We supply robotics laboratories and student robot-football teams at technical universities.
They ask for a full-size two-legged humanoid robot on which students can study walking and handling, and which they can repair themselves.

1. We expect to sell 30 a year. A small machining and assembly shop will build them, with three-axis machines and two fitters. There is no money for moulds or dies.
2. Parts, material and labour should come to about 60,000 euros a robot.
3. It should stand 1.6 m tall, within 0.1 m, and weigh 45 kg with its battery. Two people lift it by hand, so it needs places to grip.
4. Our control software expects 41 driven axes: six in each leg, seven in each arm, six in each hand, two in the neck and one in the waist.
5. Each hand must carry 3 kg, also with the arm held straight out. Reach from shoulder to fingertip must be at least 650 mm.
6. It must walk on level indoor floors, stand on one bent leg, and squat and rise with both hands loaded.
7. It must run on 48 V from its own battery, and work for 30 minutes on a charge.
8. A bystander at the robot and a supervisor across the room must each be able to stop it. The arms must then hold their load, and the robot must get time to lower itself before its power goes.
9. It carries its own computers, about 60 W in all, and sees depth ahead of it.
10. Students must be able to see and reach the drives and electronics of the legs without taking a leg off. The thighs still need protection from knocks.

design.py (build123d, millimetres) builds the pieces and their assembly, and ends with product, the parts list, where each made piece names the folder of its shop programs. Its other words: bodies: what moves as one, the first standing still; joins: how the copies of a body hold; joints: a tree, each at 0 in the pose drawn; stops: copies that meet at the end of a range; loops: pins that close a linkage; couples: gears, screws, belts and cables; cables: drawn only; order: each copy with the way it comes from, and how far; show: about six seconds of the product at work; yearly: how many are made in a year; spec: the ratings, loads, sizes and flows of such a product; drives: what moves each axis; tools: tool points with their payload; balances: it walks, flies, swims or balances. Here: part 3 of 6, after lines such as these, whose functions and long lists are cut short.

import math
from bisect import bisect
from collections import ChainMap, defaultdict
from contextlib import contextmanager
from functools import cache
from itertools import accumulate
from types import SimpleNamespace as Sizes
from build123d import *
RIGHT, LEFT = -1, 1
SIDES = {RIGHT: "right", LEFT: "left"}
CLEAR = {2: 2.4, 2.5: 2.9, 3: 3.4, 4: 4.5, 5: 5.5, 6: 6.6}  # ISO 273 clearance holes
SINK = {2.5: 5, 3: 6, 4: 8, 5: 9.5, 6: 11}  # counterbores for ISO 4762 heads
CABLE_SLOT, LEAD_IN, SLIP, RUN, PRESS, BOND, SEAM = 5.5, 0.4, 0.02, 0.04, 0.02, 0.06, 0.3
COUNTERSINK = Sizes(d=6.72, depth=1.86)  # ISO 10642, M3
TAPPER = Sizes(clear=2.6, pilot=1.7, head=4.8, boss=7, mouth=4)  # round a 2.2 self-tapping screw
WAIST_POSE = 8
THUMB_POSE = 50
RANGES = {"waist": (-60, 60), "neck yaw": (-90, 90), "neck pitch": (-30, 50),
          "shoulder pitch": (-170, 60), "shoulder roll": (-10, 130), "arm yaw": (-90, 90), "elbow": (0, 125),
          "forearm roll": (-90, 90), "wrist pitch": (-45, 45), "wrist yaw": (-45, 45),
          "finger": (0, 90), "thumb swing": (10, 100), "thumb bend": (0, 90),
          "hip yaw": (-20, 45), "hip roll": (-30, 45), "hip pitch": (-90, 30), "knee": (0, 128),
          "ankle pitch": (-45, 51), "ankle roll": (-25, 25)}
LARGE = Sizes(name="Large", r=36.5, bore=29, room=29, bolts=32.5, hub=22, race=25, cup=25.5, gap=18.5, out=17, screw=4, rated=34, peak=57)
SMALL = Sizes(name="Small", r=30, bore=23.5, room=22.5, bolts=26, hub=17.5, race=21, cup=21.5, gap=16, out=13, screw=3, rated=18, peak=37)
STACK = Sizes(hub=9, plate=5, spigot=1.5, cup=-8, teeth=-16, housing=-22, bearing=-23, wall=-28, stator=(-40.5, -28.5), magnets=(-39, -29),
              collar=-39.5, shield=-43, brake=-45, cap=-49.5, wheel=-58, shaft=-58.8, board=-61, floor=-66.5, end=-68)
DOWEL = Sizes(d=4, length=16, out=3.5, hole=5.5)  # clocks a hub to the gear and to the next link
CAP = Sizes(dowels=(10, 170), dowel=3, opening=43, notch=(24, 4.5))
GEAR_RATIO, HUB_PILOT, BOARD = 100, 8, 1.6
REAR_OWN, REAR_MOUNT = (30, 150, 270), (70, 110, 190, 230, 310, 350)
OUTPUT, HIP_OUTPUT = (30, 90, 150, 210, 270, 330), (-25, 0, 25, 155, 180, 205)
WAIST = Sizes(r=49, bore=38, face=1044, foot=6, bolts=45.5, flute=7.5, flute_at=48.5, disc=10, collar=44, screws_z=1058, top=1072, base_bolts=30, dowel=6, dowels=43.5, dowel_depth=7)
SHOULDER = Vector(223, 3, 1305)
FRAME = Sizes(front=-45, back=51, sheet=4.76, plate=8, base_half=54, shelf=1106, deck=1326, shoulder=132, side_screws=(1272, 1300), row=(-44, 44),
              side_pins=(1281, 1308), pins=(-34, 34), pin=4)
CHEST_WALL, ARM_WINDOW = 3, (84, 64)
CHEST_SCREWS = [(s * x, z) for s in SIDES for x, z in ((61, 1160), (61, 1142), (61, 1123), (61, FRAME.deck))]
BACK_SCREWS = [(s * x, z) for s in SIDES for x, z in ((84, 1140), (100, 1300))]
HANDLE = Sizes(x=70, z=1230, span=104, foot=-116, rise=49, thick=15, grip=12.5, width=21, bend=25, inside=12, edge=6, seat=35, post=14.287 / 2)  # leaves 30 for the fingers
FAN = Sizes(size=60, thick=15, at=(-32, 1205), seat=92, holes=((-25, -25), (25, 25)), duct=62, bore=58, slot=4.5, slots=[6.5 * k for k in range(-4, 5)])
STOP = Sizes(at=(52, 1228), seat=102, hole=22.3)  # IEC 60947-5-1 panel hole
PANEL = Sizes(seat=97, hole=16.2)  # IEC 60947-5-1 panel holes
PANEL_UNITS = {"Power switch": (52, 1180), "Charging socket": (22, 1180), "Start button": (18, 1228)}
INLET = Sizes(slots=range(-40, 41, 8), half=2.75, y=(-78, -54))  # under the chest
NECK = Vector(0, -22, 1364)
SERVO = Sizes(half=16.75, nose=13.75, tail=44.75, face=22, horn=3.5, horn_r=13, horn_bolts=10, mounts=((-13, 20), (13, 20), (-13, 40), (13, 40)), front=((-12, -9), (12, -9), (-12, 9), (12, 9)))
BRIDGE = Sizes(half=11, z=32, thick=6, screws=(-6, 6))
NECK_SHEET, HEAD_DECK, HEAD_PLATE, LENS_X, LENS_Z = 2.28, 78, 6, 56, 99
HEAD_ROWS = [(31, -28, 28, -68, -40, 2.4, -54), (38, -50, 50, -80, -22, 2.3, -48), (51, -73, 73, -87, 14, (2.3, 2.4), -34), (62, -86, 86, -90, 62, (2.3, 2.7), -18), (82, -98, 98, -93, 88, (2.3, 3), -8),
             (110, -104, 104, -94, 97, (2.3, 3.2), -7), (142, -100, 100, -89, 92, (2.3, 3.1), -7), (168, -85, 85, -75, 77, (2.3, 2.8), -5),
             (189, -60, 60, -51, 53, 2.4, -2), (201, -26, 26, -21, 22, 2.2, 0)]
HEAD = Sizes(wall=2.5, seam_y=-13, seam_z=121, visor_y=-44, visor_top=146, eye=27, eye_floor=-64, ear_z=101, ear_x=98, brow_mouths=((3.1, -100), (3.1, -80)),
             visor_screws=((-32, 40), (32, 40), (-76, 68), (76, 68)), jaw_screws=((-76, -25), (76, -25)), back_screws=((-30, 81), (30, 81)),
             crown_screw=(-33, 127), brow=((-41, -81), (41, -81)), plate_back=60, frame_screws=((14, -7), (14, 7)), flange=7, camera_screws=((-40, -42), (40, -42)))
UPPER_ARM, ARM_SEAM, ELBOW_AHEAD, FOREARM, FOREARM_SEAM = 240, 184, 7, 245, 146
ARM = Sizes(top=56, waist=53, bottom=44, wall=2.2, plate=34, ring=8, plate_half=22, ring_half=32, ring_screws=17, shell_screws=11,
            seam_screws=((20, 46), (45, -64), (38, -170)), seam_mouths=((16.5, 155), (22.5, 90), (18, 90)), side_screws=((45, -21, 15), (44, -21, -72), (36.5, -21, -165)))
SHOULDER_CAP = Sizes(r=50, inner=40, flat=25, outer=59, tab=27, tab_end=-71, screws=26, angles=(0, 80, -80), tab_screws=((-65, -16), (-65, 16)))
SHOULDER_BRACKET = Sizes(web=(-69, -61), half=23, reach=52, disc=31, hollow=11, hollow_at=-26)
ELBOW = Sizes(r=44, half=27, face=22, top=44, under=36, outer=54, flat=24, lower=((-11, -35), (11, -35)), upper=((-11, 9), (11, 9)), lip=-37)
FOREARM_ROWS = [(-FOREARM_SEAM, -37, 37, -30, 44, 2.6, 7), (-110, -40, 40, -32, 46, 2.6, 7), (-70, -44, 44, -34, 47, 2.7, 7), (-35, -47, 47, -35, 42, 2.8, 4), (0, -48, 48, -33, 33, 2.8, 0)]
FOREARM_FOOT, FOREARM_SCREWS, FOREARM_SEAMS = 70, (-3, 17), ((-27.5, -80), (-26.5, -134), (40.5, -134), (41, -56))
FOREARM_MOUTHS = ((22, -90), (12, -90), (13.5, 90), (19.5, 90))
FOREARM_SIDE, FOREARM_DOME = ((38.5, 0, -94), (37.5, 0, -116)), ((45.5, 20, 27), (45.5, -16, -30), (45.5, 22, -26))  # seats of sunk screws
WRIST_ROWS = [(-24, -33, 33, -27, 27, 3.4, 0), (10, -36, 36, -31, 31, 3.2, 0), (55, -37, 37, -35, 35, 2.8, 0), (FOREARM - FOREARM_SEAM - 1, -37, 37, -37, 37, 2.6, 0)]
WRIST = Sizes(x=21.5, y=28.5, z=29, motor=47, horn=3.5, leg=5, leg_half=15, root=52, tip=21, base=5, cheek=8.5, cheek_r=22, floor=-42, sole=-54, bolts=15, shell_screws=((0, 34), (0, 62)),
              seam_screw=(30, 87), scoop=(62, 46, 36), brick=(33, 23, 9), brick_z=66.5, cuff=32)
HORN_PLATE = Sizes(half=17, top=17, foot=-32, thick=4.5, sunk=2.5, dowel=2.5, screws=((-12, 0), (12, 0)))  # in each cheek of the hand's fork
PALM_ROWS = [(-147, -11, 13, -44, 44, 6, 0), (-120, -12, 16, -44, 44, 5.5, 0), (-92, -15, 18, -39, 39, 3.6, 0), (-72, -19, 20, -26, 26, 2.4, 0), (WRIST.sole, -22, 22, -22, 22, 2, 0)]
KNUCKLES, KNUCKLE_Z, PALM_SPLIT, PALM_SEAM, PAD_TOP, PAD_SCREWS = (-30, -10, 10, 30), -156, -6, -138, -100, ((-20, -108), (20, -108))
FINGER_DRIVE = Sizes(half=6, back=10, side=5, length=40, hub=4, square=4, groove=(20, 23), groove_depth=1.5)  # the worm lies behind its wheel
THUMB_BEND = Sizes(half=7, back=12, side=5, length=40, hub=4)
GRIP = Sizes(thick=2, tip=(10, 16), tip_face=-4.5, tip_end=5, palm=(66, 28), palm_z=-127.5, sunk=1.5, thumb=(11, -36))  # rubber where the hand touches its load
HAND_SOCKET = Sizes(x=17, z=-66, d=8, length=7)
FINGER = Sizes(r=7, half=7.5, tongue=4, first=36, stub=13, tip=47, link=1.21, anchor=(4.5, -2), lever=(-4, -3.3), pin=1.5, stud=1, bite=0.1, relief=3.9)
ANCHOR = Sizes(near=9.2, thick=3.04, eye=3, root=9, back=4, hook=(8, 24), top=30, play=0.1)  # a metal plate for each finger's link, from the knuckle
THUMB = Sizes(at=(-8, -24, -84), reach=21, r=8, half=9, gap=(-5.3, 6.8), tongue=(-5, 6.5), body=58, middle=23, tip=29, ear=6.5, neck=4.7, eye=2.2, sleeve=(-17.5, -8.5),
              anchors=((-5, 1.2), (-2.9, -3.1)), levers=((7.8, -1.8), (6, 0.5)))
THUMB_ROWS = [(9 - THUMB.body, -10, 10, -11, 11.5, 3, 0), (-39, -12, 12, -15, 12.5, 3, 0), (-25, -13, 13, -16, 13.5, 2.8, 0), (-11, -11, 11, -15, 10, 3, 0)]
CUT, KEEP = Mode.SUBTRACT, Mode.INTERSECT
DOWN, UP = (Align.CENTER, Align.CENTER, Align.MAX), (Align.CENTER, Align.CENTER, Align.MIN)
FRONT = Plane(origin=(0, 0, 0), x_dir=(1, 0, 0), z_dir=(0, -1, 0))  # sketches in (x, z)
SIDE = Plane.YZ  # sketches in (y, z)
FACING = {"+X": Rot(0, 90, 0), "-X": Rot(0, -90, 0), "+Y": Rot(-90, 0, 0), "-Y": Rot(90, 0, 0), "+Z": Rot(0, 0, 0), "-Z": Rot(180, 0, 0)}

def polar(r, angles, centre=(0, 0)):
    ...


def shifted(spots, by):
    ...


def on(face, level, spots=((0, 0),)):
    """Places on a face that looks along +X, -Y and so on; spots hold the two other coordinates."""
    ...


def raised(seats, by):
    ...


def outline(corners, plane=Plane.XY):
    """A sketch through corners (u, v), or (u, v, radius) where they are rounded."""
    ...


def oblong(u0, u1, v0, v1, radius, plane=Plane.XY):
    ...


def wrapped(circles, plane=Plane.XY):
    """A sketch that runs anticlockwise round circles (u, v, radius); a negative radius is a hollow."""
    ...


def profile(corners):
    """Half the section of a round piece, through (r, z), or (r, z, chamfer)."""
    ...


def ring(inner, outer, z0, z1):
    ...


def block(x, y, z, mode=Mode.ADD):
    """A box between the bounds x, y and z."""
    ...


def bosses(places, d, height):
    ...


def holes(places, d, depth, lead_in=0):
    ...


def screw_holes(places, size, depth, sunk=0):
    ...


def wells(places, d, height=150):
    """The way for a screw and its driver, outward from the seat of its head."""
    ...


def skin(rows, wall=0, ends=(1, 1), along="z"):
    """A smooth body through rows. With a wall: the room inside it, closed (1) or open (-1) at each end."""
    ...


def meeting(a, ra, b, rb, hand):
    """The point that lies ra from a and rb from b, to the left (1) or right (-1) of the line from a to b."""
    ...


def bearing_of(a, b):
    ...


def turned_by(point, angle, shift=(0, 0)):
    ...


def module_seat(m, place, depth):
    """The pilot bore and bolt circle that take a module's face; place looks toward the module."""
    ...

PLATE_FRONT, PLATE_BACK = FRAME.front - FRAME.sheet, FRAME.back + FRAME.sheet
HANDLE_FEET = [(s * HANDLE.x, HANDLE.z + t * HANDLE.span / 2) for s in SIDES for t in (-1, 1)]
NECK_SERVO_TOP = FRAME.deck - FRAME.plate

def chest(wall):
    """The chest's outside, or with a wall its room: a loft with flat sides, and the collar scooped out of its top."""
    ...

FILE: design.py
@cache
def chest_shell():
    with BuildPart() as shell:
        add(chest(0))
        add(chest(CHEST_WALL), mode=CUT)
        holes(on("+Z", WAIST.top), 2 * WAIST.collar + 4, 12)
        extrude(oblong(-48, 30, NECK.Y - 24, NECK.Y + 30, 16, Plane.XY.offset(FRAME.deck)), amount=20, mode=CUT)
        for s in SIDES:
            extrude(oblong(SHOULDER.Y - ARM_WINDOW[0] / 2, SHOULDER.Y + ARM_WINDOW[0] / 2, SHOULDER.Z - ARM_WINDOW[1] / 2, SHOULDER.Z + ARM_WINDOW[1] / 2, 6, SIDE.offset(s * 130)),
                    amount=30, dir=(s, 0, 0), mode=CUT)
    return shell.part


def open_wells(places, mouths, length=12):
    """mouths: how high over its place the lip ends, and on which side."""
    for place, (height, bearing) in zip(places, mouths):
        with BuildSketch(place * Rot(0, 0, bearing) * Pos(0, 0, height + length / 2) * FACING["+X"], mode=Mode.PRIVATE) as sketch:
            SlotOverall(length, TAPPER.mouth)
        extrude(sketch.sketch, amount=TAPPER.boss, mode=CUT)


def pillars(places, d, within, height=150):
    """Bosses that rise from their places to the wall of a shell."""
    with BuildPart(mode=Mode.PRIVATE) as rods:
        bosses(places, d, height)
        add(within, mode=KEEP)
    add(rods.part)


def screw_seats(places, size, floor):
    seats = [place * Pos(0, 0, floor) for place in places]
    screw_holes(seats, size, floor)
    wells(seats, SINK[size] + 0.2)


def make_chest_front():
    feet = on("-Y", PLATE_FRONT, CHEST_SCREWS)
    with BuildPart() as shell:
        add(chest_shell())
        block((-200, 200), (SHOULDER.Y - SEAM / 2, 200), (1000, 1400), CUT)
        pillars(feet, 10, chest(1))
        screw_seats(feet, 3, 4)
        for x in INLET.slots:
            extrude(oblong(x - INLET.half, x + INLET.half, *INLET.y, 2.5, Plane.XY.offset(WAIST.top + 2)), amount=-20, mode=CUT)
        for x, z in HANDLE_FEET:  # the handles stand on their posts, clear of the shell
            extrude(oblong(x - HANDLE.width / 2 - 0.4, x + HANDLE.width / 2 + 0.4, z - HANDLE.thick / 2 - 0.4, z + HANDLE.thick / 2 + 0.4, HANDLE.edge, FRONT.offset(-HANDLE.foot)), amount=20, both=True, mode=CUT)
    return shell.part


@cache
def chest_back():
    feet = on("+Y", PLATE_BACK, BACK_SCREWS)
    fan_x, fan_z = FAN.at
    with BuildPart(mode=Mode.PRIVATE) as duct:  # from the fan's frame to the wall, so that no air turns back
        extrude(oblong(fan_x - FAN.duct / 2, fan_x + FAN.duct / 2, fan_z - FAN.duct / 2, fan_z + FAN.duct / 2, 5, FRONT.offset(-FAN.seat)), amount=-30)
        wells(on("+Y", FAN.seat, [FAN.at]), FAN.bore)
        add(chest(1), mode=KEEP)
    with BuildPart() as shell:
        add(chest_shell())
        block((-200, 200), (-200, SHOULDER.Y + SEAM / 2), (1000, 1400), CUT)
        add(duct.part)
        pillars(feet, 10, chest(1))
        pillars(on("+Y", STOP.seat - 3, [STOP.at]), 38, chest(1))
        screw_seats(feet, 3, 4)
        holes(on("-Y", FAN.seat, shifted(FAN.holes, FAN.at)), TAPPER.pilot, 7.6)
        wells(on("+Y", STOP.seat, [STOP.at]), 32)
        holes(on("+Y", STOP.seat, [STOP.at]), STOP.hole, 3)
        small = on("+Y", PANEL.seat, PANEL_UNITS.values())
        pillars([place * Pos(0, 0, -3) for place in small], 26, chest(1))
        wells(small, 21)
        holes(small, PANEL.hole, 3)
        for x in FAN.slots:  # the fan draws 7 l/s from the front and the neck, over the computers and round the battery, and blows out here
            half, reach = FAN.slot / 2, math.sqrt((FAN.bore / 2 - 0.3) ** 2 - (abs(x) + 1) ** 2)
            extrude(oblong(fan_x + x - half, fan_x + x + half, fan_z - reach, fan_z + reach, 2.2, FRONT.offset(-FAN.seat)), amount=-30, mode=CUT)
    return shell.part


def make_chest_back(side):
    """The back is sintered in halves, which are bonded along the spine"""
    with BuildPart() as half:
        add(chest_back())
        split(bisect_by=Plane.YZ, keep=Keep.TOP if side == LEFT else Keep.BOTTOM)
    return half.part


# ---------------------------------------------------------------- neck and head

HORN_SCREWS = polar(SERVO.horn_bolts, (45, 135, 225, 315))
NECK_HORN_TOP = NECK_SERVO_TOP + SERVO.horn
SERVO_HOLES = on("+Z", SERVO.face, SERVO.mounts) + on("-Y", -SERVO.nose, [(z, x) for x, z in SERVO.front])
HEAD_LEG = SERVO.face + SERVO.horn
BRIDGE_SCREWS = [(y, BRIDGE.z) for y in BRIDGE.screws]
BRIDGE_ENDS = on("+X", HEAD_LEG, BRIDGE_SCREWS) + on("-X", -HEAD_LEG, BRIDGE_SCREWS)


def make_neck_servo():
    """Its horn turns about z, and its tail points along +y."""
    with BuildPart() as case:
        extrude(oblong(-SERVO.half, SERVO.half, -SERVO.nose, SERVO.tail, 4), amount=SERVO.face, both=True)
        holes(on("+Z", SERVO.face) + on("-Z", -SERVO.face), 8, 6)
        holes(SERVO_HOLES, 2.5, 6)
    return case.part


def make_horn(thick, r, bolts):
    """A servo's output or idler disc, with four threads and two dowel holes; z = 0 is the face of the case."""
    with BuildPart() as horn:
        revolve(profile([(0, -6), (3.98, -6), (3.98, 0.1), (r, 0.1), (r, thick), (0, thick)]))
        holes(on("+Z", thick, polar(bolts, (45, 135, 225, 315))), 2.5, thick)
        holes(on("+Z", thick, polar(bolts, (90, 270))), HORN_PLATE.dowel, thick)
    return horn.part


STEM_FLOOR = 13.5


def make_neck_stem():
    """Stands on the yaw servo's horn; its front wall holds the pitch servo. Its origin is on the pitch axis."""
    foot, front = NECK_HORN_TOP - NECK.Z, -SERVO.nose - 4
    with BuildPart() as stem:
        block((-19, 19), (front, 18), (-SERVO.half - 4, -SERVO.half))
        block((-19, 19), (front, -SERVO.nose), (-SERVO.half, SERVO.half))
        bosses(on("+Z", foot), 2 * SERVO.horn_r + 1, -SERVO.half - 4 - foot)
        screw_holes(on("+Z", -SERVO.half, HORN_SCREWS), 2.5, -SERVO.half - foot, sunk=-SERVO.half - foot - STEM_FLOOR)
        screw_holes(on("-Y", front, SERVO.front), 2.5, 4)
    return stem.part


def make_head_bracket():
    """One of two bent legs, from the pitch servo's horn and idler up to the head plate."""
    t, outer, half = NECK_SHEET, HEAD_LEG + NECK_SHEET, SERVO.horn_r + 1
    with BuildPart() as bracket:
        extrude(outline([(HEAD.flange, HEAD_DECK - t), (HEAD_LEG, HEAD_DECK - t, t), (HEAD_LEG, -half), (outer, -half), (outer, HEAD_DECK, 2 * t), (HEAD.flange, HEAD_DECK)], FRONT), amount=half, both=True)
        extrude(wrapped([(0, 0, half), (half, HEAD_DECK, 0), (-half, HEAD_DECK, 0)], SIDE), amount=outer, mode=KEEP)
        screw_holes(on("+X", outer, HORN_SCREWS + BRIDGE_SCREWS), 2.5, t)
        screw_holes(on("+Z", HEAD_DECK, HEAD.frame_screws), 3, t)
    return bracket.part


def make_neck_bridge():
    """Ties the head's two legs together above the pitch servo."""
    with BuildPart() as bridge:
        block((-HEAD_LEG, HEAD_LEG), (-BRIDGE.half, BRIDGE.half), (BRIDGE.z - BRIDGE.thick / 2, BRIDGE.z + BRIDGE.thick / 2))
        holes(BRIDGE_ENDS, 2.5, 8)
    return bridge.part


HEAD_TOP = HEAD_DECK + HEAD_PLATE


def make_head_plate():
    half = [(88, -34, 4), (88, -18, 4), (40, 20, 10), (40, HEAD.plate_back, 4)]
    with BuildPart() as plate:
        extrude(outline([(-50, -54, 6), (50, -54, 6)] + half + [(-c[0], *c[1:]) for c in half[::-1]], Plane.XY.offset(HEAD_DECK)), amount=HEAD_PLATE)
        for window in ((-28, 28, 18, 46), (-30, 30, -45, -20), (34, 58, -33, -8), (-58, -34, -33, -8)):
            extrude(oblong(*window, 8, Plane.XY.offset(HEAD_DECK)), amount=HEAD_PLATE, mode=CUT)
        holes(on("+Z", HEAD_TOP, [(s * x, y) for s in SIDES for x, y in HEAD.frame_screws]), 3, HEAD_PLATE)
        screw_holes(on("+Z", HEAD_TOP, HEAD.camera_screws), 3, HEAD_PLATE)
        holes(on("+Z", HEAD_TOP, HEAD.jaw_screws), TAPPER.clear, HEAD_PLATE)
        holes(on("+Y", HEAD.plate_back, HEAD.back_screws), 3, 9)
    return plate.part


def make_stereo_camera():
    with BuildPart() as camera:
        extrude(oblong(-74, 74, HEAD_TOP, 2 * LENS_Z - HEAD_TOP, 8, FRONT.offset(32)), amount=24)
        for x in (-LENS_X, LENS_X):
            bosses(on("-Y", -56, [(x, LENS_Z)]), 26, 10)
            holes(on("-Y", -66, [(x, LENS_Z)]), 19, 2, 2)
        holes(on("-Z", HEAD_TOP, HEAD.camera_screws), 3, 7)
    return camera.part


def make_lens():
    with BuildPart() as lens:
        with Locations((0, 0, -12)):
            Sphere(15)
        Cylinder(9.4, 3, align=UP, mode=KEEP)
    return lens.part


def make_antenna():
    """A hinged whip on its bulkhead socket; x = 0 is the panel's face."""
    with BuildPart() as antenna:
        bosses(on("+X", -9), 6.35, 9)
        bosses(on("+X", 0), 11, 22)
        with BuildPart(Pos(22, 0, 0) * Rot(0, 4, 0), mode=Mode.PRIVATE) as whip:
            revolve(profile([(0, -6), (5, -6, 1), (5, 24), (7, 27), (6.2, 108), (4.5, 112), (0, 113)]))
            for z in range(32, 48, 4):
                revolve(ring(6.3, 8, z, z + 1.2), mode=CUT)
        add(Pos(22, 0, 0) * Rot(0, 4, 0) * whip.part)
    return antenna.part


@cache
def head_shell():
    with BuildPart() as shell:
        add(skin(HEAD_ROWS))
        add(skin(HEAD_ROWS, HEAD.wall), mode=CUT)
        extrude(oblong(-36, 36, -30, 44, 12, Plane.XY.offset(10)), amount=56, mode=CUT)
    return shell.part


def visor_zone(grow):
    y, top = HEAD.visor_y + grow, HEAD.visor_top + grow
    return outline([(-120, 10), (y, 10), (y, top, 26 + grow), (-120, top)], SIDE)


VISOR_SEATS = on("-Y", HEAD.visor_y, HEAD.visor_screws)
EARS = [on(face, s * HEAD.ear_x, [(HEAD.seam_y + 13, HEAD.ear_z)])[0] for s, face in ((RIGHT, "-X"), (LEFT, "+X"))]


def tapping_seats(places, floor):
    seats = [place * Pos(0, 0, floor) for place in places]
    holes(seats, TAPPER.clear, floor)
    wells(seats, TAPPER.head)


def screw_points(seats, within):
    """Sunk screws in bosses behind a shell's skin, where padding can be fixed."""
    pillars([seat * Pos(0, 0, -7) for seat in seats], TAPPER.boss, within)
    wells(seats, TAPPER.head)
    holes(seats, TAPPER.pilot, 7)


BROW_SCREWS = on("+Z", HEAD.visor_top + SEAM, HEAD.brow)


def make_visor():
    eyes = on("-Y", HEAD.eye_floor + 3, [(s * LENS_X, LENS_Z) for s in SIDES])
    with BuildPart() as visor:
        add(head_shell())
        extrude(visor_zone(0), amount=120, both=True, mode=KEEP)
        pillars(VISOR_SEATS, TAPPER.boss, skin(HEAD_ROWS, 1))
        pillars(eyes, 2 * HEAD.eye + 4, skin(HEAD_ROWS, 1))
        tapping_seats(VISOR_SEATS, 3)
        brow = raised(BROW_SCREWS, -SEAM)
        pillars(raised(brow, -9), TAPPER.boss + 3, skin(HEAD_ROWS, 1), 9)
        holes(brow, TAPPER.pilot, 8)
        for eye in eyes:  # a stepped well round each lens
            wells([eye], 27)
            wells([eye * Pos(0, 0, 3)], 2 * HEAD.eye - 14)
            wells([eye * Pos(0, 0, 7)], 2 * HEAD.eye)
    return visor.part


def head_front(z0, z1):
    with BuildPart() as part:
        add(head_shell())
        block((-120, 120), (-120, HEAD.seam_y), (z0, z1), KEEP)
        extrude(visor_zone(SEAM), amount=120, both=True, mode=CUT)
    return part.part


CROWN_SCREWS = [on(face, s * 92, [HEAD.crown_screw])[0] for s, face in ((RIGHT, "-X"), (LEFT, "+X"))]

def make_jaw():
    """The cheeks and chin; its lugs take the head plate, the visor and the crown."""
    y, z = HEAD.crown_screw
    with BuildPart() as jaw:
        add(head_front(0, HEAD.seam_z))
        with BuildPart(mode=Mode.PRIVATE) as lugs:
            for x, lug_z in HEAD.visor_screws:
                block((x - 4, x + 4), (HEAD.visor_y, HEAD.visor_y + 9), (0, lug_z + 4))
            for x, lug_y in HEAD.jaw_screws:
                block((x - 4, x + 4), (lug_y - 4, lug_y + 4), (0, HEAD_DECK))
            for s in SIDES:
                block((s * 84, s * 110), (y + 2, y + 10), (HEAD.seam_z - 8, HEAD.seam_z - 2))
                block((s * 84, s * 92), (y - 4, y + 10), (HEAD.seam_z - 4, z + 4))
            add(skin(HEAD_ROWS, 1), mode=KEEP)
        add(lugs.part)
        holes(VISOR_SEATS + on("+Z", HEAD_DECK, HEAD.jaw_screws) + CROWN_SCREWS, TAPPER.pilot, 8)
    return jaw.part


def make_crown():
    with BuildPart() as crown:
        add(head_front(HEAD.seam_z + SEAM, 220))
        pillars(CROWN_SCREWS + BROW_SCREWS, TAPPER.boss, skin(HEAD_ROWS, 1))
        tapping_seats(CROWN_SCREWS + BROW_SCREWS, 3)
        open_wells(BROW_SCREWS, HEAD.brow_mouths)
    return crown.part


def make_head_back():
    feet = on("+Y", HEAD.plate_back, HEAD.back_screws)
    with BuildPart() as back:
        add(head_shell())
        block((-120, 120), (HEAD.seam_y + SEAM, 120), (0, 220), KEEP)
        pillars(feet, 10, skin(HEAD_ROWS, 1))
        pillars([ear * Pos(0, 0, -3) for ear in EARS], 23, skin(HEAD_ROWS, 1))
        screw_seats(feet, 3, 4)
        wells(EARS, 19)
        holes(EARS, 6.5, 3)  # SMA bulkhead
    return back.part


# ---------------------------------------------------------------- arms

ROLL_HUB = ARM.plate + STACK.hub
PITCH_HUB = FRAME.shoulder + STACK.hub - SHOULDER.X
YAW_REAR = ELBOW.top + STACK.hub - STACK.end - UPPER_ARM
RING_Z = YAW_REAR + ARM.ring / 2
RING_EDGE = [place for face, s in (("-Y", -1), ("+Y", 1)) for place in on(face, s * ARM.plate, [(t * ARM.ring_screws, RING_Z) for t in SIDES])]
RING_SIDE = [place for face, s in (("-X", -1), ("+X", 1)) for place in on(face, s * ARM.ring_half, [(t * ARM.shell_screws, RING_Z) for t in SIDES])]
CAP_SCREWS = polar(SHOULDER_CAP.screws, SHOULDER_CAP.angles)
ARM_POINTS = [Pos(spot) * FACING["+X"] for spot in ARM.side_screws]
ROLL_MODULE = Pos(0, -ARM.plate, 0) * Rot(90, 0, 0)


def hub_seat(m, place, thick):
    """The pilot bore, bolt circle and dowel hole that take an output hub; place looks toward the hub."""
    holes([place], 2 * HUB_PILOT, thick, LEAD_IN)
    seats = [place * Pos(x, y, -thick) * Rot(180, 0, 0) for x, y in polar(m.out, OUTPUT)]
    screw_holes(seats, m.screw, thick, sunk=thick - STACK.plate)
    holes([place * Pos(m.out, 0)], DOWEL.d, min(thick, 9))


def keyhole(grown, plane):
    """The shoulder bracket's front leg: a bar that runs into a disc."""
    b = SHOULDER_BRACKET
    hollows = [(b.hollow_at, s * (b.half + b.hollow), grown - b.hollow) for s in SIDES]
    return wrapped([(b.web[0], -b.half - grown, 0), hollows[0], (0, 0, b.disc + grown), hollows[1], (b.web[0], b.half + grown, 0)], plane)


def make_shoulder_bracket():
    """From the pitch module's hub round the front of the arm to the roll module's hub."""
    b = SHOULDER_BRACKET
    with BuildPart() as bracket:
        block(b.web, (-b.reach, b.reach - 4), (-b.half, b.half))
        extrude(keyhole(0, FRONT.offset(ROLL_HUB)), amount=b.reach - ROLL_HUB)
        bosses(on("+X", PITCH_HUB), 2 * LARGE.hub, b.web[0] - PITCH_HUB)
        hub_seat(LARGE, on("-X", PITCH_HUB)[0] * Rot(0, 0, 90), b.web[1] - PITCH_HUB)
        hub_seat(LARGE, on("+Y", -ROLL_HUB)[0], b.reach - ROLL_HUB)
        extrude(oblong(3 - b.reach, 4, -CABLE_SLOT / 2, CABLE_SLOT / 2, 2.4, SIDE.offset(PITCH_HUB)), amount=b.web[1] - PITCH_HUB, mode=CUT)  # cable way
        extrude(oblong(b.web[0] + 2, 4, -CABLE_SLOT / 2, CABLE_SLOT / 2, 2.4, FRONT.offset(b.reach)), amount=-6, mode=CUT)
        holes(on("-Y", -b.reach, CAP_SCREWS) + on("-Y", -b.reach, SHOULDER_CAP.tab_screws) + on("+Y", b.reach - 4, SHOULDER_CAP.tab_screws), 3, b.reach - ROLL_HUB)
    return bracket.part


def arm_plate():
    """Lies on z = 0 with the roll axis at its origin, and runs down along -y to the arm ring."""
    with BuildPart() as plate:
        extrude(wrapped([(0, 0, LARGE.r), (-ARM.plate_half - 20, -50, -20), (-ARM.plate_half, YAW_REAR, 0), (ARM.plate_half, YAW_REAR, 0), (ARM.plate_half + 20, -50, -20)]), amount=STACK.plate)
        extrude(oblong(-12, 12, YAW_REAR + 14, -LARGE.r - 3, 8), amount=STACK.plate, mode=CUT)
        screw_holes(on("+Z", STACK.plate, [(s * ARM.ring_screws, RING_Z) for s in SIDES]), 4, STACK.plate)
    return plate.part


def make_arm_front_plate():
    with BuildPart() as plate:
        add(arm_plate())
        module_seat(LARGE, on("-Z", 0)[0], STACK.plate)
    return plate.part


def make_arm_rear_plate():
    with BuildPart() as plate:
        add(arm_plate())
        holes(on("+Z", STACK.plate), 2 * LARGE.hub + 8, STACK.plate)
        screw_holes(on("+Z", STACK.plate, polar(LARGE.bolts, REAR_MOUNT)), 3, STACK.plate)
    return plate.part


def cap_seat(place):
    """The opening, bolt circle and dowel holes that take a small module by its cap; place looks away from the module."""
    holes([place], CAP.opening, ARM.ring)
    screw_holes([place * Pos(x, -y) for x, y in polar(SMALL.bolts, REAR_MOUNT)], 3, ARM.ring)
    holes([place * Pos(x, -y) for x, y in polar(SMALL.bolts, CAP.dowels)], CAP.dowel, ARM.ring)


def make_arm_ring():
    """Joins the upper arm's plates and takes the yaw module by its cap."""
    top = YAW_REAR + ARM.ring
    with BuildPart() as plate:
        extrude(oblong(-ARM.ring_half, ARM.ring_half, -ARM.plate, ARM.plate, 10, Plane.XY.offset(YAW_REAR)), amount=ARM.ring)
        cap_seat(Pos(0, 0, top))
        holes(RING_EDGE, 4, 9)
        holes(RING_SIDE, 3, 8)
    return plate.part


def upper_arm_body(wall):
    top, waist, bottom = ARM.top - wall, ARM.waist - wall, ARM.bottom - wall
    with BuildPart() as body:
        with BuildSketch(FRONT):
            with BuildLine():
                arc = ThreePointArc((0, top), *polar(top, (45, 0)))
                flank = Spline(arc @ 1, (waist, -70), (bottom, -ARM_SEAM), tangents=((0, -1), (-0.09, -1)))
                Polyline(flank @ 1, (0, -ARM_SEAM), (0, top))
            make_face()
        revolve()
    return body.part


def make_upper_arm_shell():
    """One half, used four times: screwed to the arm ring, and to its twin along the seam."""
    feet = on("+X", ARM.ring_half, [(s * ARM.shell_screws, RING_Z) for s in SIDES])
    heads, tails = on("+X", 0, ARM.seam_screws), on("+X", 0, [(-y, z) for y, z in ARM.seam_screws])
    with BuildPart() as shell:
        add(upper_arm_body(0))
        add(upper_arm_body(ARM.wall), mode=CUT)
        block((0, 70), (-70, 70), (-200, 70), KEEP)
        with BuildPart(mode=CUT):  # a shadow line along the seam
            block((0, SEAM), (-70, 70), (-200, 70))
            add(upper_arm_body(0.6), mode=CUT)
        pillars(feet, 10, upper_arm_body(1))
        pillars(heads + tails, TAPPER.boss + 1, upper_arm_body(1))
        wells(on("-Y", 1 - SHOULDER_CAP.inner) + on("+Y", SHOULDER_CAP.inner - 1), 2 * SHOULDER_CAP.r + 2)
        screw_seats(feet, 3, 4)
        tapping_seats(heads, 3)
        open_wells(heads, ARM.seam_mouths)
        screw_points(ARM_POINTS, upper_arm_body(1))
        holes([place * Rot(180, 0, 0) for place in tails], TAPPER.pilot, 8)
    return shell.part


def shoulder_cap_body(wall):
    """A dome about y, in front of the arm, with the tab that runs in to the chest."""
    c = SHOULDER_CAP
    with BuildPart() as body:
        with BuildSketch(Plane.XY):
            with BuildLine():
                rim = Line((0, -c.inner), (c.r - wall, -c.inner))
                dome = Spline(rim @ 1, (c.flat, wall - c.outer), tangents=((-0.25, -1), (-1, -0.3)))
                Polyline(dome @ 1, (0, wall - c.outer), rim @ 0)
            make_face()
        revolve(axis=Axis.Y)
        extrude(oblong(wall + 3 - c.outer, -c.inner + 10, wall - c.tab, c.tab - wall, 5 - wall, SIDE.offset(c.tab_end + wall)), amount=-c.tab_end - c.flat, dir=(1, 0, 0))
        block((-80, 80), (-c.inner, 0), (-60, 60), CUT)
    return body.part


def shoulder_cap(seat, screws):
    """The dome and tab, with a sleeve that closes round the bracket's web up to the pitch axis."""
    c, b = SHOULDER_CAP, SHOULDER_BRACKET
    feet = on("-Y", -seat, screws)
    with BuildPart() as cap:
        add(shoulder_cap_body(0))
        add(shoulder_cap_body(2.2), mode=CUT)
        extrude(outline([(c.tab_end, -c.tab), (b.web[1] - 1.5, -c.tab), (b.web[1] + 3, 0), (b.web[1] - 1.5, c.tab), (c.tab_end, c.tab)], FRONT.offset(SEAM / 2)), amount=c.inner - SEAM / 2, dir=(0, -1, 0))
        block((b.web[0] - SEAM, 0), (-b.reach - SEAM, 0), (-b.half - SEAM, b.half + SEAM), CUT)
        extrude(keyhole(SEAM, FRONT), amount=b.reach + SEAM, mode=CUT)
        holes(on("-X", c.tab_end), 2 * LARGE.hub + 1, 5)
        pillars(feet, 8, shoulder_cap_body(1))
        screw_seats(feet, 3, 1.5)
    return cap.part


def make_shoulder_front_cap():
    return shoulder_cap(SHOULDER_BRACKET.reach, CAP_SCREWS + list(SHOULDER_CAP.tab_screws))


def make_shoulder_rear_cap():
    return shoulder_cap(SHOULDER_BRACKET.reach - 4, SHOULDER_CAP.tab_screws)


ELBOW_HUB = ELBOW.face + STACK.hub
ELBOW_MODULE = Pos(ELBOW.face, 0, 0) * Rot(0, 90, 0) * Rot(0, 0, 90)


def make_elbow_bracket():
    """Hangs from the yaw module's hub and takes the elbow module; its origin is on the elbow's axis."""
    e = ELBOW
    with BuildPart() as bracket:
        extrude(wrapped([(0, 0, SMALL.r), (28, e.top, 0), (-16, e.top, 0)], SIDE.offset(e.face)), amount=STACK.plate)
        block((-20, e.face), (-22, 28), (e.under, e.top))
        extrude(outline([(-22, e.top), (-22, 32, 10), (e.lip, 15, 6), (e.lip, 4), (-31, 4), (-28.5, 15, 20), (-15, e.under, 10), (0, e.under), (0, e.top)], SIDE.offset(-20)),
                amount=20 + e.face, dir=(1, 0, 0))  # a lip for the shell's screws
        module_seat(SMALL, ELBOW_MODULE * Rot(180, 0, 0), STACK.plate)
        hub_seat(SMALL, on("+Z", e.top, [(0, ELBOW_AHEAD)])[0], e.top - e.under)
        extrude(oblong(-17, 0, ELBOW_AHEAD - CABLE_SLOT / 2, ELBOW_AHEAD + CABLE_SLOT / 2, 2.4, Plane.XY.offset(e.under)), amount=e.top - e.under, mode=CUT)  # cable way
        holes(ELBOW_FEET, 3, 9)
    return bracket.part


ELBOW_FEET = on("-Y", ELBOW.lip, ELBOW.upper)


def elbow_body(wall):
    seam = UPPER_ARM - ARM_SEAM - 1
    with BuildPart() as body:
        with Locations((0, ELBOW_AHEAD, 14)):
            Cone(36 - wall, ARM.bottom - 1 - wall, seam - 14, align=UP)
        wells(on("+X", ELBOW.half + 0.5 + wall * 2) + on("-X", -ELBOW.half - 0.5 - wall * 2), 2 * ELBOW.r + 3)
        with Locations(Rot(0, 90, 0)):
            Cylinder(ELBOW.r - wall, 2 * ELBOW.half + 4 * wall)
    return body.part


def elbow_shell(way):
    with BuildPart() as shell:
        add(elbow_body(0))
        add(elbow_body(ARM.wall), mode=CUT)
        block((-60, 60), (0, way * 70), (-60, 70), KEEP)
    return shell.part


def make_elbow_front_shell():
    seam = on("-Y", 0, ELBOW.lower)
    with BuildPart() as shell:
        add(elbow_shell(-1))
        pillars(ELBOW_FEET + seam, 9, elbow_body(1))
        screw_seats(ELBOW_FEET, 3, 2)
        tapping_seats(seam, 3)
    return shell.part


def make_elbow_rear_shell():
    with BuildPart() as shell:
        add(elbow_shell(1))
        pillars(on("+Y", 0, ELBOW.lower), 8, elbow_body(1))
        holes(on("-Y", 0, ELBOW.lower), TAPPER.pilot, 8)
    return shell.part


def make_forearm_bracket():
    """From the elbow's hub down to a foot that takes the roll module by its cap."""
    x0, x1, low = ELBOW_HUB, ELBOW_HUB + 7, -FOREARM_FOOT - ARM.ring
    foot = [(x0, 15), (x0 - 4, 15, 8), (13, 30, 8), (-17, 30, 8), (-32, 15)]
    with BuildPart() as bracket:
        extrude(wrapped([(0, 0, 20), (ELBOW_AHEAD - 15, -FOREARM_FOOT, 0), (ELBOW_AHEAD + 15, -FOREARM_FOOT, 0)], SIDE.offset(x0)), amount=x1 - x0)
        block((x0, x1), (ELBOW_AHEAD - 15, ELBOW_AHEAD + 15), (low, -FOREARM_FOOT))
        extrude(outline([(x, ELBOW_AHEAD + y, *r) for x, y, *r in foot + [(x, -y, *r) for x, y, *r in foot[::-1]]], Plane.XY.offset(low)), amount=ARM.ring, dir=(0, 0, 1))
        hub_seat(SMALL, on("-X", x0)[0] * Rot(0, 0, 90), x1 - x0)
        extrude(oblong(-4, 12, -60, -24, 6, SIDE.offset(x0)), amount=x1 - x0, mode=CUT)  # cable way
        cap_seat(Pos(0, ELBOW_AHEAD, -FOREARM_FOOT))
        holes(FOREARM_FEET[1] + FOREARM_FEET[-1], 3, 7)
    return bracket.part


FOREARM_FEET = {s: on(face, x, [(y, -FOREARM_FOOT - ARM.ring / 2) for y in FOREARM_SCREWS]) for s, face, x in ((1, "+X", ELBOW_HUB + 7), (-1, "-X", -32))}


@cache
def forearm_body(wall):
    """The tapering forearm with the dome of its +x cheek."""
    with BuildPart() as body:
        with BuildSketch(Plane.XY):
            with BuildLine():
                rim = Line((20, 0), (20, ELBOW.r - wall))
                flank = Line(rim @ 1, (ELBOW.half + 4, ELBOW.r - wall))
                dome = Spline(flank @ 1, (ELBOW.outer - wall, ELBOW.flat), tangents=((1, 0), (0.35, -1)))
                Polyline(dome @ 1, (ELBOW.outer - wall, 0), rim @ 0)
            make_face()
        revolve(axis=Axis.X)
        add(skin(FOREARM_ROWS, wall, (-0.5, 0)))
    return body.part


@cache
def forearm_half():
    with BuildPart(mode=Mode.PRIVATE) as fold:  # the room that the upper arm needs when the elbow is shut
        with Locations(Rot(RANGES["elbow"][1], 0, 0) * Pos(0, ELBOW_AHEAD, 20)):
            Cylinder(ARM.bottom + 2, 120, align=UP)
        wells(on("+X", -60), 2 * ELBOW.r + 1)
    with BuildPart() as shell:
        add(forearm_body(0))
        add(forearm_body(ARM.wall), mode=CUT)
        block((0, 70), (-70, 70), (-200, 70), KEEP)
        holes(on("+X", ELBOW.half + 1), 2 * ELBOW.r + 3, 60)
        add(fold.part, mode=CUT)
    return shell.part


def forearm_points(side):
    return [Pos(spot) * FACING["+X"] for spot in FOREARM_SIDE + FOREARM_DOME * (side > 0)]


def make_forearm_shell(side):
    """The half on that side of the forearm; the -x half takes the heads of the seam's screws."""
    feet = on("+X", abs(FOREARM_FEET[side][0].position.X), [(y, -FOREARM_FOOT - ARM.ring / 2) for y in FOREARM_SCREWS])
    seam = on("+X", 0, FOREARM_SEAMS)
    with BuildPart() as shell:
        add(forearm_half())
        pillars(feet, 9, skin(FOREARM_ROWS, 1))
        pillars(seam, TAPPER.head + 1.7, skin(FOREARM_ROWS, 1))
        screw_seats(feet, 3, 2)
        screw_points(forearm_points(side), forearm_body(1))
        if side > 0:
            holes(on("-X", 0, FOREARM_SEAMS), TAPPER.pilot, 7)
        else:
            tapping_seats(seam, 3)
            open_wells(seam, FOREARM_MOUTHS)
            mirror(about=Plane.YZ, mode=Mode.REPLACE)
    return shell.part


WRIST_TOP = FOREARM - FOREARM_FOOT - ARM.ring + STACK.end - STACK.hub
WRIST_LEG = WRIST.x + WRIST.horn
WRIST_HORN = polar(WRIST.bolts - 5, (45, 135, 225, 315))


def make_wrist_fork():
    """Its origin is the wrist's centre."""
    w, outer = WRIST, WRIST_LEG + WRIST.leg
    with BuildPart() as fork:
        extrude(wrapped([(0, 0, w.leg_half), (SMALL.hub, WRIST_TOP, 0), (-SMALL.hub, WRIST_TOP, 0)], SIDE), amount=outer, both=True)
        extrude(outline([(-WRIST_LEG, -20), (WRIST_LEG, -20), (WRIST_LEG, WRIST_TOP - w.base, 6), (-WRIST_LEG, WRIST_TOP - w.base, 6)], FRONT), amount=20, both=True, mode=CUT)
        hub_seat(SMALL, on("+Z", WRIST_TOP)[0], w.base)
        screw_holes(on("+X", outer, WRIST_HORN), 2.5, 2 * outer)
        holes(on("+X", outer, w.shell_screws), 3, 2 * outer)
    return fork.part


def wrist_cheek(wall, plane):
    """The side of the wrist's shell, scooped at both edges for the hand's fork."""
    y, z, r = WRIST.scoop
    return wrapped([(0, 0, WRIST.tip - wall), (y, z, -r - wall), (90, 120 + 2 * wall, 0), (-90, 120 + 2 * wall, 0), (-y, z, -r - wall)], plane)


def make_wrist_shell():
    """One cheek of the open wrist, used four times."""
    w, outer = WRIST, WRIST_LEG + WRIST.leg
    feet = on("+X", outer, w.shell_screws)
    head, tail = on("+X", 0, [w.seam_screw, (-w.seam_screw[0], w.seam_screw[1])])
    with BuildPart() as shell:
        add(skin(WRIST_ROWS))
        extrude(wrist_cheek(0, SIDE.offset(SEAM / 2)), amount=50, mode=KEEP)
        block((-1, WRIST_LEG + 0.5), (-50, 50), (-30, w.root), CUT)
        with BuildPart(mode=CUT):
            add(skin(WRIST_ROWS, ARM.wall, (-1, -1)))
            block((-50, 50), (-50, 50), (-40, w.root + 3), CUT)
            extrude(wrist_cheek(ARM.wall, SIDE), amount=50, both=True, mode=KEEP)
        extrude(wrapped([(0, 0, w.leg_half + SEAM), (SMALL.hub + SEAM, WRIST_TOP, 0), (-SMALL.hub - SEAM, WRIST_TOP, 0)], SIDE), amount=outer, mode=CUT)
        holes(on("+X", outer + 2.7), 2 * w.bolts - 4, 3)
        pillars(feet[1:], 9, skin(WRIST_ROWS, 1))
        pillars([head, tail], TAPPER.boss + 1, skin(WRIST_ROWS, 1))
        screw_seats(feet, 3, 2)
        tapping_seats([head], 3)
        holes([tail * Rot(180, 0, 0)], TAPPER.pilot, 8)
    return shell.part


def make_wrist_converter():
    """A sixteenth brick; it lies on the fork's leg, which cools it"""
    length, width, height = WRIST.brick
    with BuildPart() as brick:
        extrude(oblong(-width / 2, width / 2, -length / 2, length / 2, 1.5), amount=height)
    return brick.part


def make_wrist_servo():
    w = WRIST
    with BuildPart() as case:
        extrude(oblong(-w.y, w.y, -w.z, w.motor, 9, SIDE), amount=w.x, both=True)
        holes(on("+X", w.x) + on("-X", -w.x) + on("+Y", w.y) + on("-Y", -w.y), 8, 6)
    return case.part


PALM_SCREWS = polar(15, (45, 135, 225, 315))  # the hand flange: four screws on a circle of 30


CHEEK_INNER = WRIST.y + WRIST.horn
HORN_DOWELS = polar(SERVO.horn_bolts, (90, 270))
CHEEK_SCREWS = on("-Y", -CHEEK_INNER - WRIST.cheek, HORN_PLATE.screws)


def make_horn_plate():
    """Dowelled and screwed to a wrist horn; it hands the torque to the nylon fork through its long flanks, and two screws keep the fork on it."""
    p = HORN_PLATE
    face = -CHEEK_INNER - p.thick
    with BuildPart() as plate:
        extrude(wrapped([(0, p.top - p.half, p.half), (5 - p.half, p.foot + 5, 5), (p.half - 5, p.foot + 5, 5)], FRONT.offset(CHEEK_INNER)), amount=p.thick)
        screw_holes(on("-Y", face, WRIST_HORN), 2.5, p.thick, sunk=p.sunk)
        holes(on("-Y", face, HORN_DOWELS), p.dowel, p.thick)
        holes(on("-Y", face, p.screws), 3, p.thick)
    return plate.part


def make_hand_fork():
    """Its cheeks slide over the horn plates."""
    w, p, inner = WRIST, HORN_PLATE, CHEEK_INNER
    with BuildPart() as fork:
        extrude(wrapped([(0, 0, w.cheek_r), (-25, w.floor - 4, 3), (-19, w.sole + 3, 3), (19, w.sole + 3, 3), (25, w.floor - 4, 3)], FRONT), amount=inner + w.cheek, both=True)
        extrude(outline([(-inner - w.cheek, 30), (-inner - w.cheek, w.floor, 14), (-26, w.sole), (26, w.sole), (inner + w.cheek, w.floor, 14), (inner + w.cheek, 30)], SIDE), amount=40, both=True, mode=KEEP)
        extrude(oblong(-30, 30, -inner - 20, inner + 20, 26, Plane.XY.offset(30)), amount=-100, mode=KEEP)
        revolve(profile([(0, w.sole), (w.cuff, w.sole, 1.5), (w.cuff, w.floor), (0, w.floor)]))
        extrude(outline([(-inner, 40), (-inner, w.floor, 6), (inner, w.floor, 6), (inner, 40)], SIDE), amount=40, both=True, mode=CUT)
        extrude(oblong(-p.half - 0.1, p.half + 0.1, p.foot - SEAM, 40, 5, FRONT), amount=inner + p.thick, both=True, mode=CUT)
        holes([Rot(0, 0, turn) * seat for turn in (0, 180) for seat in CHEEK_SCREWS], CLEAR[3], w.cheek, (COUNTERSINK.d - CLEAR[3]) / 2)
        tapping_seats(on("+Z", w.sole, PALM_SCREWS), 3)
        holes(on("+Z", w.floor), 10, w.floor - w.sole)
    return fork.part


# ---------------------------------------------------------------- hands

HAND_SOCKET_SEAT = on("+X", HAND_SOCKET.x, [(0, HAND_SOCKET.z)])[0]
PALM_GRIP_SEAT = on("-X", PALM_SPLIT - 6 + GRIP.sunk, [(0, GRIP.palm_z)])[0] * Rot(0, 0, 90)
THUMB_DRIVE = Pos(THUMB.at) * Rot(-90, 0, 0)


def make_worm_drive(d):
    """A coreless motor with a worm gear; its hollow output lies along y at the origin, and a groove in the back of a finger's drive locates it."""
    with BuildPart() as case:
        extrude(wrapped([(0, 0, d.half), (d.back - 3, 3 - d.half, 3), (d.back, d.length, 0), (-d.half, d.length, 0)], FRONT), amount=d.side, both=True)
        if d is FINGER_DRIVE:
            block((d.back - d.groove_depth, d.back), (-d.side, d.side), d.groove, CUT)
        holes(on("+Y", d.side), 2 * d.hub + RUN, 2 * d.side)
    return case.part


def square_holes(places, size, depth):
    with Locations(*places):
        Box(size, size, depth, align=DOWN, mode=CUT)


def make_finger_output():
    d = FINGER_DRIVE
    with BuildPart() as hub:
        Cylinder(d.hub, 2 * d.side)
        square_holes(on("+Z", d.side), d.square + SLIP, 2 * d.side)
    return hub.part


def make_square_pin(length):
    with BuildPart() as pin:
        Box(FINGER_DRIVE.square, FINGER_DRIVE.square, length)
        chamfer(pin.edges().filter_by(Axis.Z, reverse=True), 0.3)
    return pin.part


def make_pad(width, length, thick):
    with BuildPart() as pad:
        extrude(oblong(-width / 2, width / 2, -length / 2, length / 2, 2), amount=thick)
    return pad.part


def make_hand_socket():
    """The hand's round service socket; z = 0 is the seat of its flange."""
    with BuildPart() as socket:
        revolve(profile([(0, -HAND_SOCKET.length), (HAND_SOCKET.d / 2 - BOND, -HAND_SOCKET.length), (HAND_SOCKET.d / 2 - BOND, 0), (6, 0), (6, 3, 0.5), (4, 3), (4, 8, 0.4), (3, 8), (3, 4), (0, 4)]))
    return socket.part


def drive_pocket(place, d=FINGER_DRIVE, keyed=False):
    """keyed: with a rib for the drive's groove, and with room behind the drive, so that the pad closes on the palm."""
    play = 0.1
    floor = d.back + (0.3 if keyed else play)
    with BuildPart(mode=Mode.PRIVATE) as room:
        block((-d.half - play, floor), (-d.side - play, d.side + play), (d.half, d.length + play))
        if keyed:
            block((floor - d.groove_depth, floor), (-d.back, d.back), (d.groove[0] + play, d.groove[1] - play), CUT)
    add(place * room.part, mode=CUT)


def handed(side):
    if side == RIGHT:
        mirror(about=Plane.YZ, mode=Mode.REPLACE)


def make_palm(side):
    """The back and heel of the hand, with pockets for five drives and slots for the links' anchors. The pad holds both down on their keys."""
    a, (x, y, z) = ANCHOR, THUMB.at
    with BuildPart() as palm:
        add(skin(PALM_ROWS))
        with BuildPart(mode=CUT):  # the seam above the knuckles
            block((-30, 30), (-50, 50), (PALM_SEAM - SEAM, PALM_SEAM + SEAM))
            add(skin(PALM_ROWS, 0.4, (0, 0)), mode=CUT)
        block((-30, PALM_SPLIT), (-50, 50), (-160, PAD_TOP), CUT)
        for knuckle in KNUCKLES:
            slot, top = (knuckle + side * (a.near - a.play), knuckle + side * (a.near + a.thick + a.play)), KNUCKLE_Z + a.top + a.play
            block((PALM_SPLIT, a.back + a.play), slot, (KNUCKLE_Z, top), CUT)
            block((a.back, a.hook[0] + a.play), slot, (KNUCKLE_Z + a.hook[1] - a.play, top), CUT)
            drive_pocket(Pos(0, knuckle, KNUCKLE_Z), keyed=True)
        block((-30, 7), (-50, y + 11), (z - 10, z + 10), CUT)
        drive_pocket(THUMB_DRIVE)
        block((PALM_SPLIT, 4), (-36, 36), (KNUCKLE_Z + FINGER_DRIVE.length - 1, -112), CUT)  # wiring
        holes(on("+Z", WRIST.sole, [(3, 0)]), 10, 60)
        holes(on("-Y", y + 11, [(4.5, z)]), 3, 13)
        wells([HAND_SOCKET_SEAT], 13)
        holes([HAND_SOCKET_SEAT], HAND_SOCKET.d, HAND_SOCKET.x - 3)
        holes(on("+Z", WRIST.sole, PALM_SCREWS) + on("-X", PALM_SPLIT, PAD_SCREWS), TAPPER.pilot, 9)
        handed(side)
    return palm.part


def make_palm_pad():
    with BuildPart() as pad:
        extrude(outline([(-43, -146, 4), (43, -146, 4), (39, PAD_TOP - SEAM, 6), (-39, PAD_TOP - SEAM, 6)], SIDE.offset(PALM_SPLIT)), amount=6, dir=(-1, 0, 0))
        fillet(pad.faces().sort_by(Axis.X)[0].edges(), 3)
        add(PALM_GRIP_SEAT * make_pad(GRIP.palm[0] + SEAM, GRIP.palm[1] + SEAM, GRIP.thick), mode=CUT)
        tapping_seats(on("-X", PALM_SPLIT, PAD_SCREWS), 3)
    return pad.part


def make_link_anchor():
    """Hooked in a slot of the palm; its eye holds the pin on which a finger's link turns."""
    a, (x, z), (reach, ledge) = ANCHOR, FINGER.anchor, ANCHOR.hook
    with BuildPart() as anchor:
        extrude(outline([(x - a.eye, z - a.eye, 2.9), (x + a.eye, z - a.eye, 2.9), (x + a.eye, 4, 3), (a.back, a.root - 1, 1), (a.back, ledge), (reach, ledge), (reach, a.top),
                         (PALM_SPLIT, a.top), (PALM_SPLIT, a.root), (x - a.eye, 3, 3)]), amount=a.thick)
        holes(on("+Z", a.thick, [FINGER.anchor]), 2 * FINGER.stud, a.thick)
    return anchor.part


def make_finger_base():
    """The first joint: forked round its drive, with a tongue for the second, which is relieved where the link's stud passes."""
    f = FINGER
    with BuildPart() as base:
        extrude(wrapped([(0, 0, f.r), (0, -f.first, f.r - 1)], FRONT), amount=f.half, both=True)
        block((-10, 10), (-FINGER_DRIVE.side - 0.3, FINGER_DRIVE.side + 0.3), (-f.r - 0.5, 10), CUT)
        for s in SIDES:
            block((-10, 10), (s * f.tongue, s * 10), (-f.first - 10, f.r + 1 - f.first), CUT)
        block((-10, 2 - f.r), (-10, 10), (f.r + 1 - f.first, -f.r - 0.5), CUT)
        with BuildSketch(FRONT), Locations((0, -f.first)):
            Circle(f.r - 0.5)
            Circle(f.relief, mode=CUT)
            Polygon((0, 0), *polar(3 * f.r, (100, 170, 240)), align=None, mode=KEEP)
        extrude(amount=f.tongue, both=True, mode=CUT)
        block((-10, -f.relief - 0.1), (-10, 10), (-f.first, f.r - 2 - f.first), CUT)  # the relief ends in a blunt edge
        square_holes(on("+Y", f.half), FINGER_DRIVE.square - f.bite / 2, 2 * f.half)
        holes(on("+Y", f.half, [(0, -f.first)]), 2 * f.pin + 0.3, 2 * f.half)
    return base.part


def make_finger_knuckle():
    f = FINGER
    with BuildPart() as knuckle:
        extrude(wrapped([(0, 0, f.r), (1 - f.r, -f.stub, 0), (f.r - 1, -f.stub, 0)], FRONT), amount=f.half, both=True)
        block((-10, 10), (-f.tongue - 0.3, f.tongue + 0.3), (-f.r, 10), CUT)
        block((-2.5, 2.5), (-3, 3), (-f.stub - 7, -f.stub))
        holes(on("+Y", f.half), 2 * f.pin - f.bite, 2 * f.half)
        holes(on("+Y", f.half, [f.lever]), 2 * f.stud - f.bite, 2 * f.half)
    return knuckle.part


def digit_tip(length, half):
    """An end that tapers to a round tip, with a flat for its pad."""
    rows = [(-length, -2, 0.5, -2, 2, 2, 0), (2 - length, -4, 2.5, -4.5, 4.5, 2.2, 0), (8 - length, -6, 4, -6.3, 6.3, 2.4, 0), (-0.45 * length, -6, 5, -6.3, 6.3, 2.6, 0), (0, 1 - half, half - 1, -half, half, 3.5, 0)]
    with BuildPart() as tip:
        add(skin(rows))
        block((-10, GRIP.tip_face), (-10, 10), (-length, GRIP.tip_end + GRIP.tip[1] + SEAM - length), CUT)
    return tip.part


def tip_pad_seat(length):
    return on("-X", GRIP.tip_face, [(0, GRIP.tip_end + GRIP.tip[1] / 2 - length)])[0] * Rot(0, 0, 90)


def make_finger_tip():
    """Glued on the knuckle's spigot."""
    with BuildPart() as tip:
        add(digit_tip(FINGER.tip - FINGER.stub, FINGER.half - 0.3))
        block((-2.6, 2.6), (-3.1, 3.1), (-7.5, 0), CUT)
    return tip.part


LINK_LENGTH = math.dist(FINGER.anchor, (FINGER.lever[0], FINGER.lever[1] - FINGER.first))


def make_link(length, eye):
    with BuildPart() as link:
        extrude(wrapped([(0, 0, eye), (length, 0, eye)]), amount=FINGER.link)
        holes(on("+Z", FINGER.link, [(0, 0), (length, 0)]), 2 * FINGER.stud + 0.1, FINGER.link)
    return link.part


def make_finger_link():
    return make_link(LINK_LENGTH, 2.5)


def make_link_stud():
    """It passes through both ears of a knuckle."""
    with BuildPart() as stud:
        revolve(profile([(0, -16), (FINGER.stud, -16, 0.2), (FINGER.stud, 0), (1.8, 0), (1.8, 1, 0.5), (0, 1)]))
    return stud.part


THUMB_SQUARES = on("+Z", THUMB.r) + on("+X", THUMB.half, [(-THUMB.reach, 0)])
THUMB_ANCHOR = on("+X", THUMB.half, shifted(THUMB.anchors[:1], (-THUMB.reach, 0)))


def make_thumb_base():
    """Two forks at right angles: one round the swing drive, one round the bend drive and the first link, whose pin it holds."""
    t, gap, end = THUMB, FINGER_DRIVE.side + 0.3, -THUMB.reach - THUMB.r
    with BuildPart() as base:
        extrude(wrapped([(0, 0, FINGER.half), (-t.half, -12, 0), (-t.half, end, 0), (t.half, end, 0), (t.half, -12, 0)]), amount=t.r, both=True)
        extrude(wrapped([(-t.reach, 0, t.r), (t.r, -t.r, 0), (t.r, t.r, 0)], SIDE), amount=t.half, both=True, mode=KEEP)
        extrude(oblong(-9, 20, -gap, gap, 2.5, SIDE), amount=t.half, both=True, mode=CUT)
        extrude(oblong(*t.gap, -40, 9 - t.reach, 2.5), amount=t.r, both=True, mode=CUT)
        square_holes(THUMB_SQUARES, FINGER_DRIVE.square - PRESS, 2 * t.half)
        holes(THUMB_ANCHOR, 2 * FINGER.stud, t.half)
    return base.part


THUMB_BEND_DRIVE = Rot(180, 0, 0) * Rot(0, 0, 90)
THUMB_JOINTS = ((0, -THUMB.body), (0, -THUMB.middle))  # each from the joint before it
THUMB_LINKS = [math.dist(turned_by(anchor, turn), shifted([lever], joint)[0]) for anchor, turn, lever, joint in zip(THUMB.anchors, (RANGES["thumb bend"][1], 0), THUMB.levers, THUMB_JOINTS)]
THUMB_TIP = Pos(0, 0, -THUMB.ear - 0.5) * Rot(0, 0, -90)
THUMB_TIP_LENGTH = THUMB.tip + THUMB_TIP.position.Z


def thumb_linkage(bend):
    """For each link: its two pins, seen from the segment that it passes, and the curl that it gives the next."""
    turn, links = bend, []
    for anchor, lever, joint, length in zip(THUMB.anchors, THUMB.levers, THUMB_JOINTS, THUMB_LINKS):
        start = turned_by(anchor, turn)
        end = meeting(joint, math.hypot(*lever), start, length, -1)
        links.append(Sizes(start=start, end=end, curl=bearing_of(joint, end) - bearing_of((0, 0), lever)))
        turn = -links[-1].curl
    return links


def link_tunnel(k, x, width):
    """The way for a link between the faces x, with room for its sway."""
    middle = thumb_linkage(sum(RANGES["thumb bend"]) / 2)[k]
    extrude(wrapped([(*middle.start, width / 2), (*middle.end, width / 2)], SIDE.offset(x[0])), amount=x[1] - x[0], mode=CUT)

def make_thumb_body():
    """Holds the bend drive, and the first link beside it; its tongue carries the middle segment and the second link's pin."""
    t, (y, z), root = THUMB, THUMB.anchors[1], THUMB_ROWS[0][0]
    with BuildPart() as body:
        add(skin(THUMB_ROWS))
        block((-12.2, 12.2), (-20, 20), (root, 0), KEEP)  # a flat panel in each side
        extrude(wrapped([(-6.5, root, 0), (y, z - t.body, 2.6), (0, -t.body, t.neck), (t.neck, root, 0)], SIDE.offset(t.tongue[0])), amount=t.tongue[1] - t.tongue[0])
        drive_pocket(THUMB_BEND_DRIVE, THUMB_BEND)
        link_tunnel(0, (THUMB_BEND.side, t.gap[1]), 9.2)
        block((-15, 15), (GRIP.thumb[0], 15), (GRIP.thumb[1] - 10 - SEAM, GRIP.thumb[1] + 10 + SEAM), CUT)
        holes(on("+X", t.half, THUMB_JOINTS[:1]), 2 * FINGER.pin + 0.3, 2 * t.half)
        holes(on("+X", t.half, [(y, z - t.body)]), 2 * FINGER.stud - FINGER.bite, 2 * t.half)
    return body.part


def make_thumb_knuckle():
    """The middle segment, forked at both ends. The second link's pins are pressed in through two holes in its side."""
    t, second = THUMB, thumb_linkage(THUMB_POSE)[1]
    with BuildPart() as knuckle:
        extrude(wrapped([(0, 0, t.ear), (0, -t.middle, t.ear)], SIDE), amount=t.half, both=True)
        extrude(wrapped([(0, 0, t.r - 0.3), (*t.levers[0], 2.8)], SIDE), amount=t.half, both=True)
        for span in ((-7.3, 10), (-40, 7 - t.middle)):
            block((-t.gap[1], t.gap[1]), (-15, 15), span, CUT)
        block((-t.gap[1], t.gap[1]), (-15, -t.ear), (-10, 0), CUT)
        link_tunnel(1, (-t.gap[1], t.tongue[0]), 6)
        holes(on("+X", t.half, [(0, 0), THUMB_JOINTS[1]]), 2 * FINGER.pin - FINGER.bite, 2 * t.half)
        holes(on("+X", t.half, t.levers[:1]), 2 * FINGER.stud - FINGER.bite, 2 * t.half)
        holes(on("-X", -t.half, [second.start, second.end]), 2 * FINGER.stud + 0.4, t.half - t.gap[1])
    return knuckle.part


def make_thumb_sleeve():
    """Covers the middle segment between its joints."""
    t, play = THUMB, 0.1
    with BuildPart() as sleeve:
        extrude(oblong(-t.half - 1.5, t.half + 1.5, -t.ear - 2.5, t.ear + 2.5, 4, Plane.XY.offset(t.sleeve[0])), amount=t.sleeve[1] - t.sleeve[0])
        block((-t.half - play, t.half + play), (-t.ear - play, t.ear + play), t.sleeve, CUT)
    return sleeve.part


def make_thumb_tip():
    t, root = THUMB, THUMB_TIP.position.Z
    with BuildPart() as tip:
        add(THUMB_TIP * digit_tip(THUMB_TIP_LENGTH, t.r))
        extrude(wrapped([(0, 0, t.neck), (-t.neck, root, 0), (t.neck, root, 0), (*t.levers[1], 2.5)], SIDE.offset(t.tongue[0])), amount=t.tongue[1] - t.tongue[0])
        holes(on("+X", t.half), 2 * FINGER.pin + 0.3, 2 * t.half)
        holes(on("+X", t.half, t.levers[1:]), 2 * FINGER.stud - FINGER.bite, 2 * t.half)
    return tip.part


# ---------------------------------------------------------------- where each copy goes, what it moves with, and when it is fitted

PLACES, BODIES = defaultdict(list), defaultdict(list)
JOINS, JOINTS, LOOPS, COUPLES, STOPS, DRIVES, TOOLS, CABLES, STEPS = [], [], [], [], [], [], [], [], [[]]
FRAMES = {}
HERE, FLIP, STANCE = Location(), Rot(180, 0, 0), Rot(0, 0, -WAIST_POSE)
X, Y, Z = Vector(1, 0, 0), Vector(0, 1, 0), Vector(0, 0, 1)


def point(frame, *at):
    return (frame * Pos(*at)).position


def along(frame, way):
    return point(frame, Vector(way)) - frame.position


def listed(vector):
    return [round(v, 7) for v in vector]


def place(piece, body, at):
    PLACES[piece].append(at)
    BODIES[body].append(name := f"{piece}-{len(PLACES[piece])}")
    return name
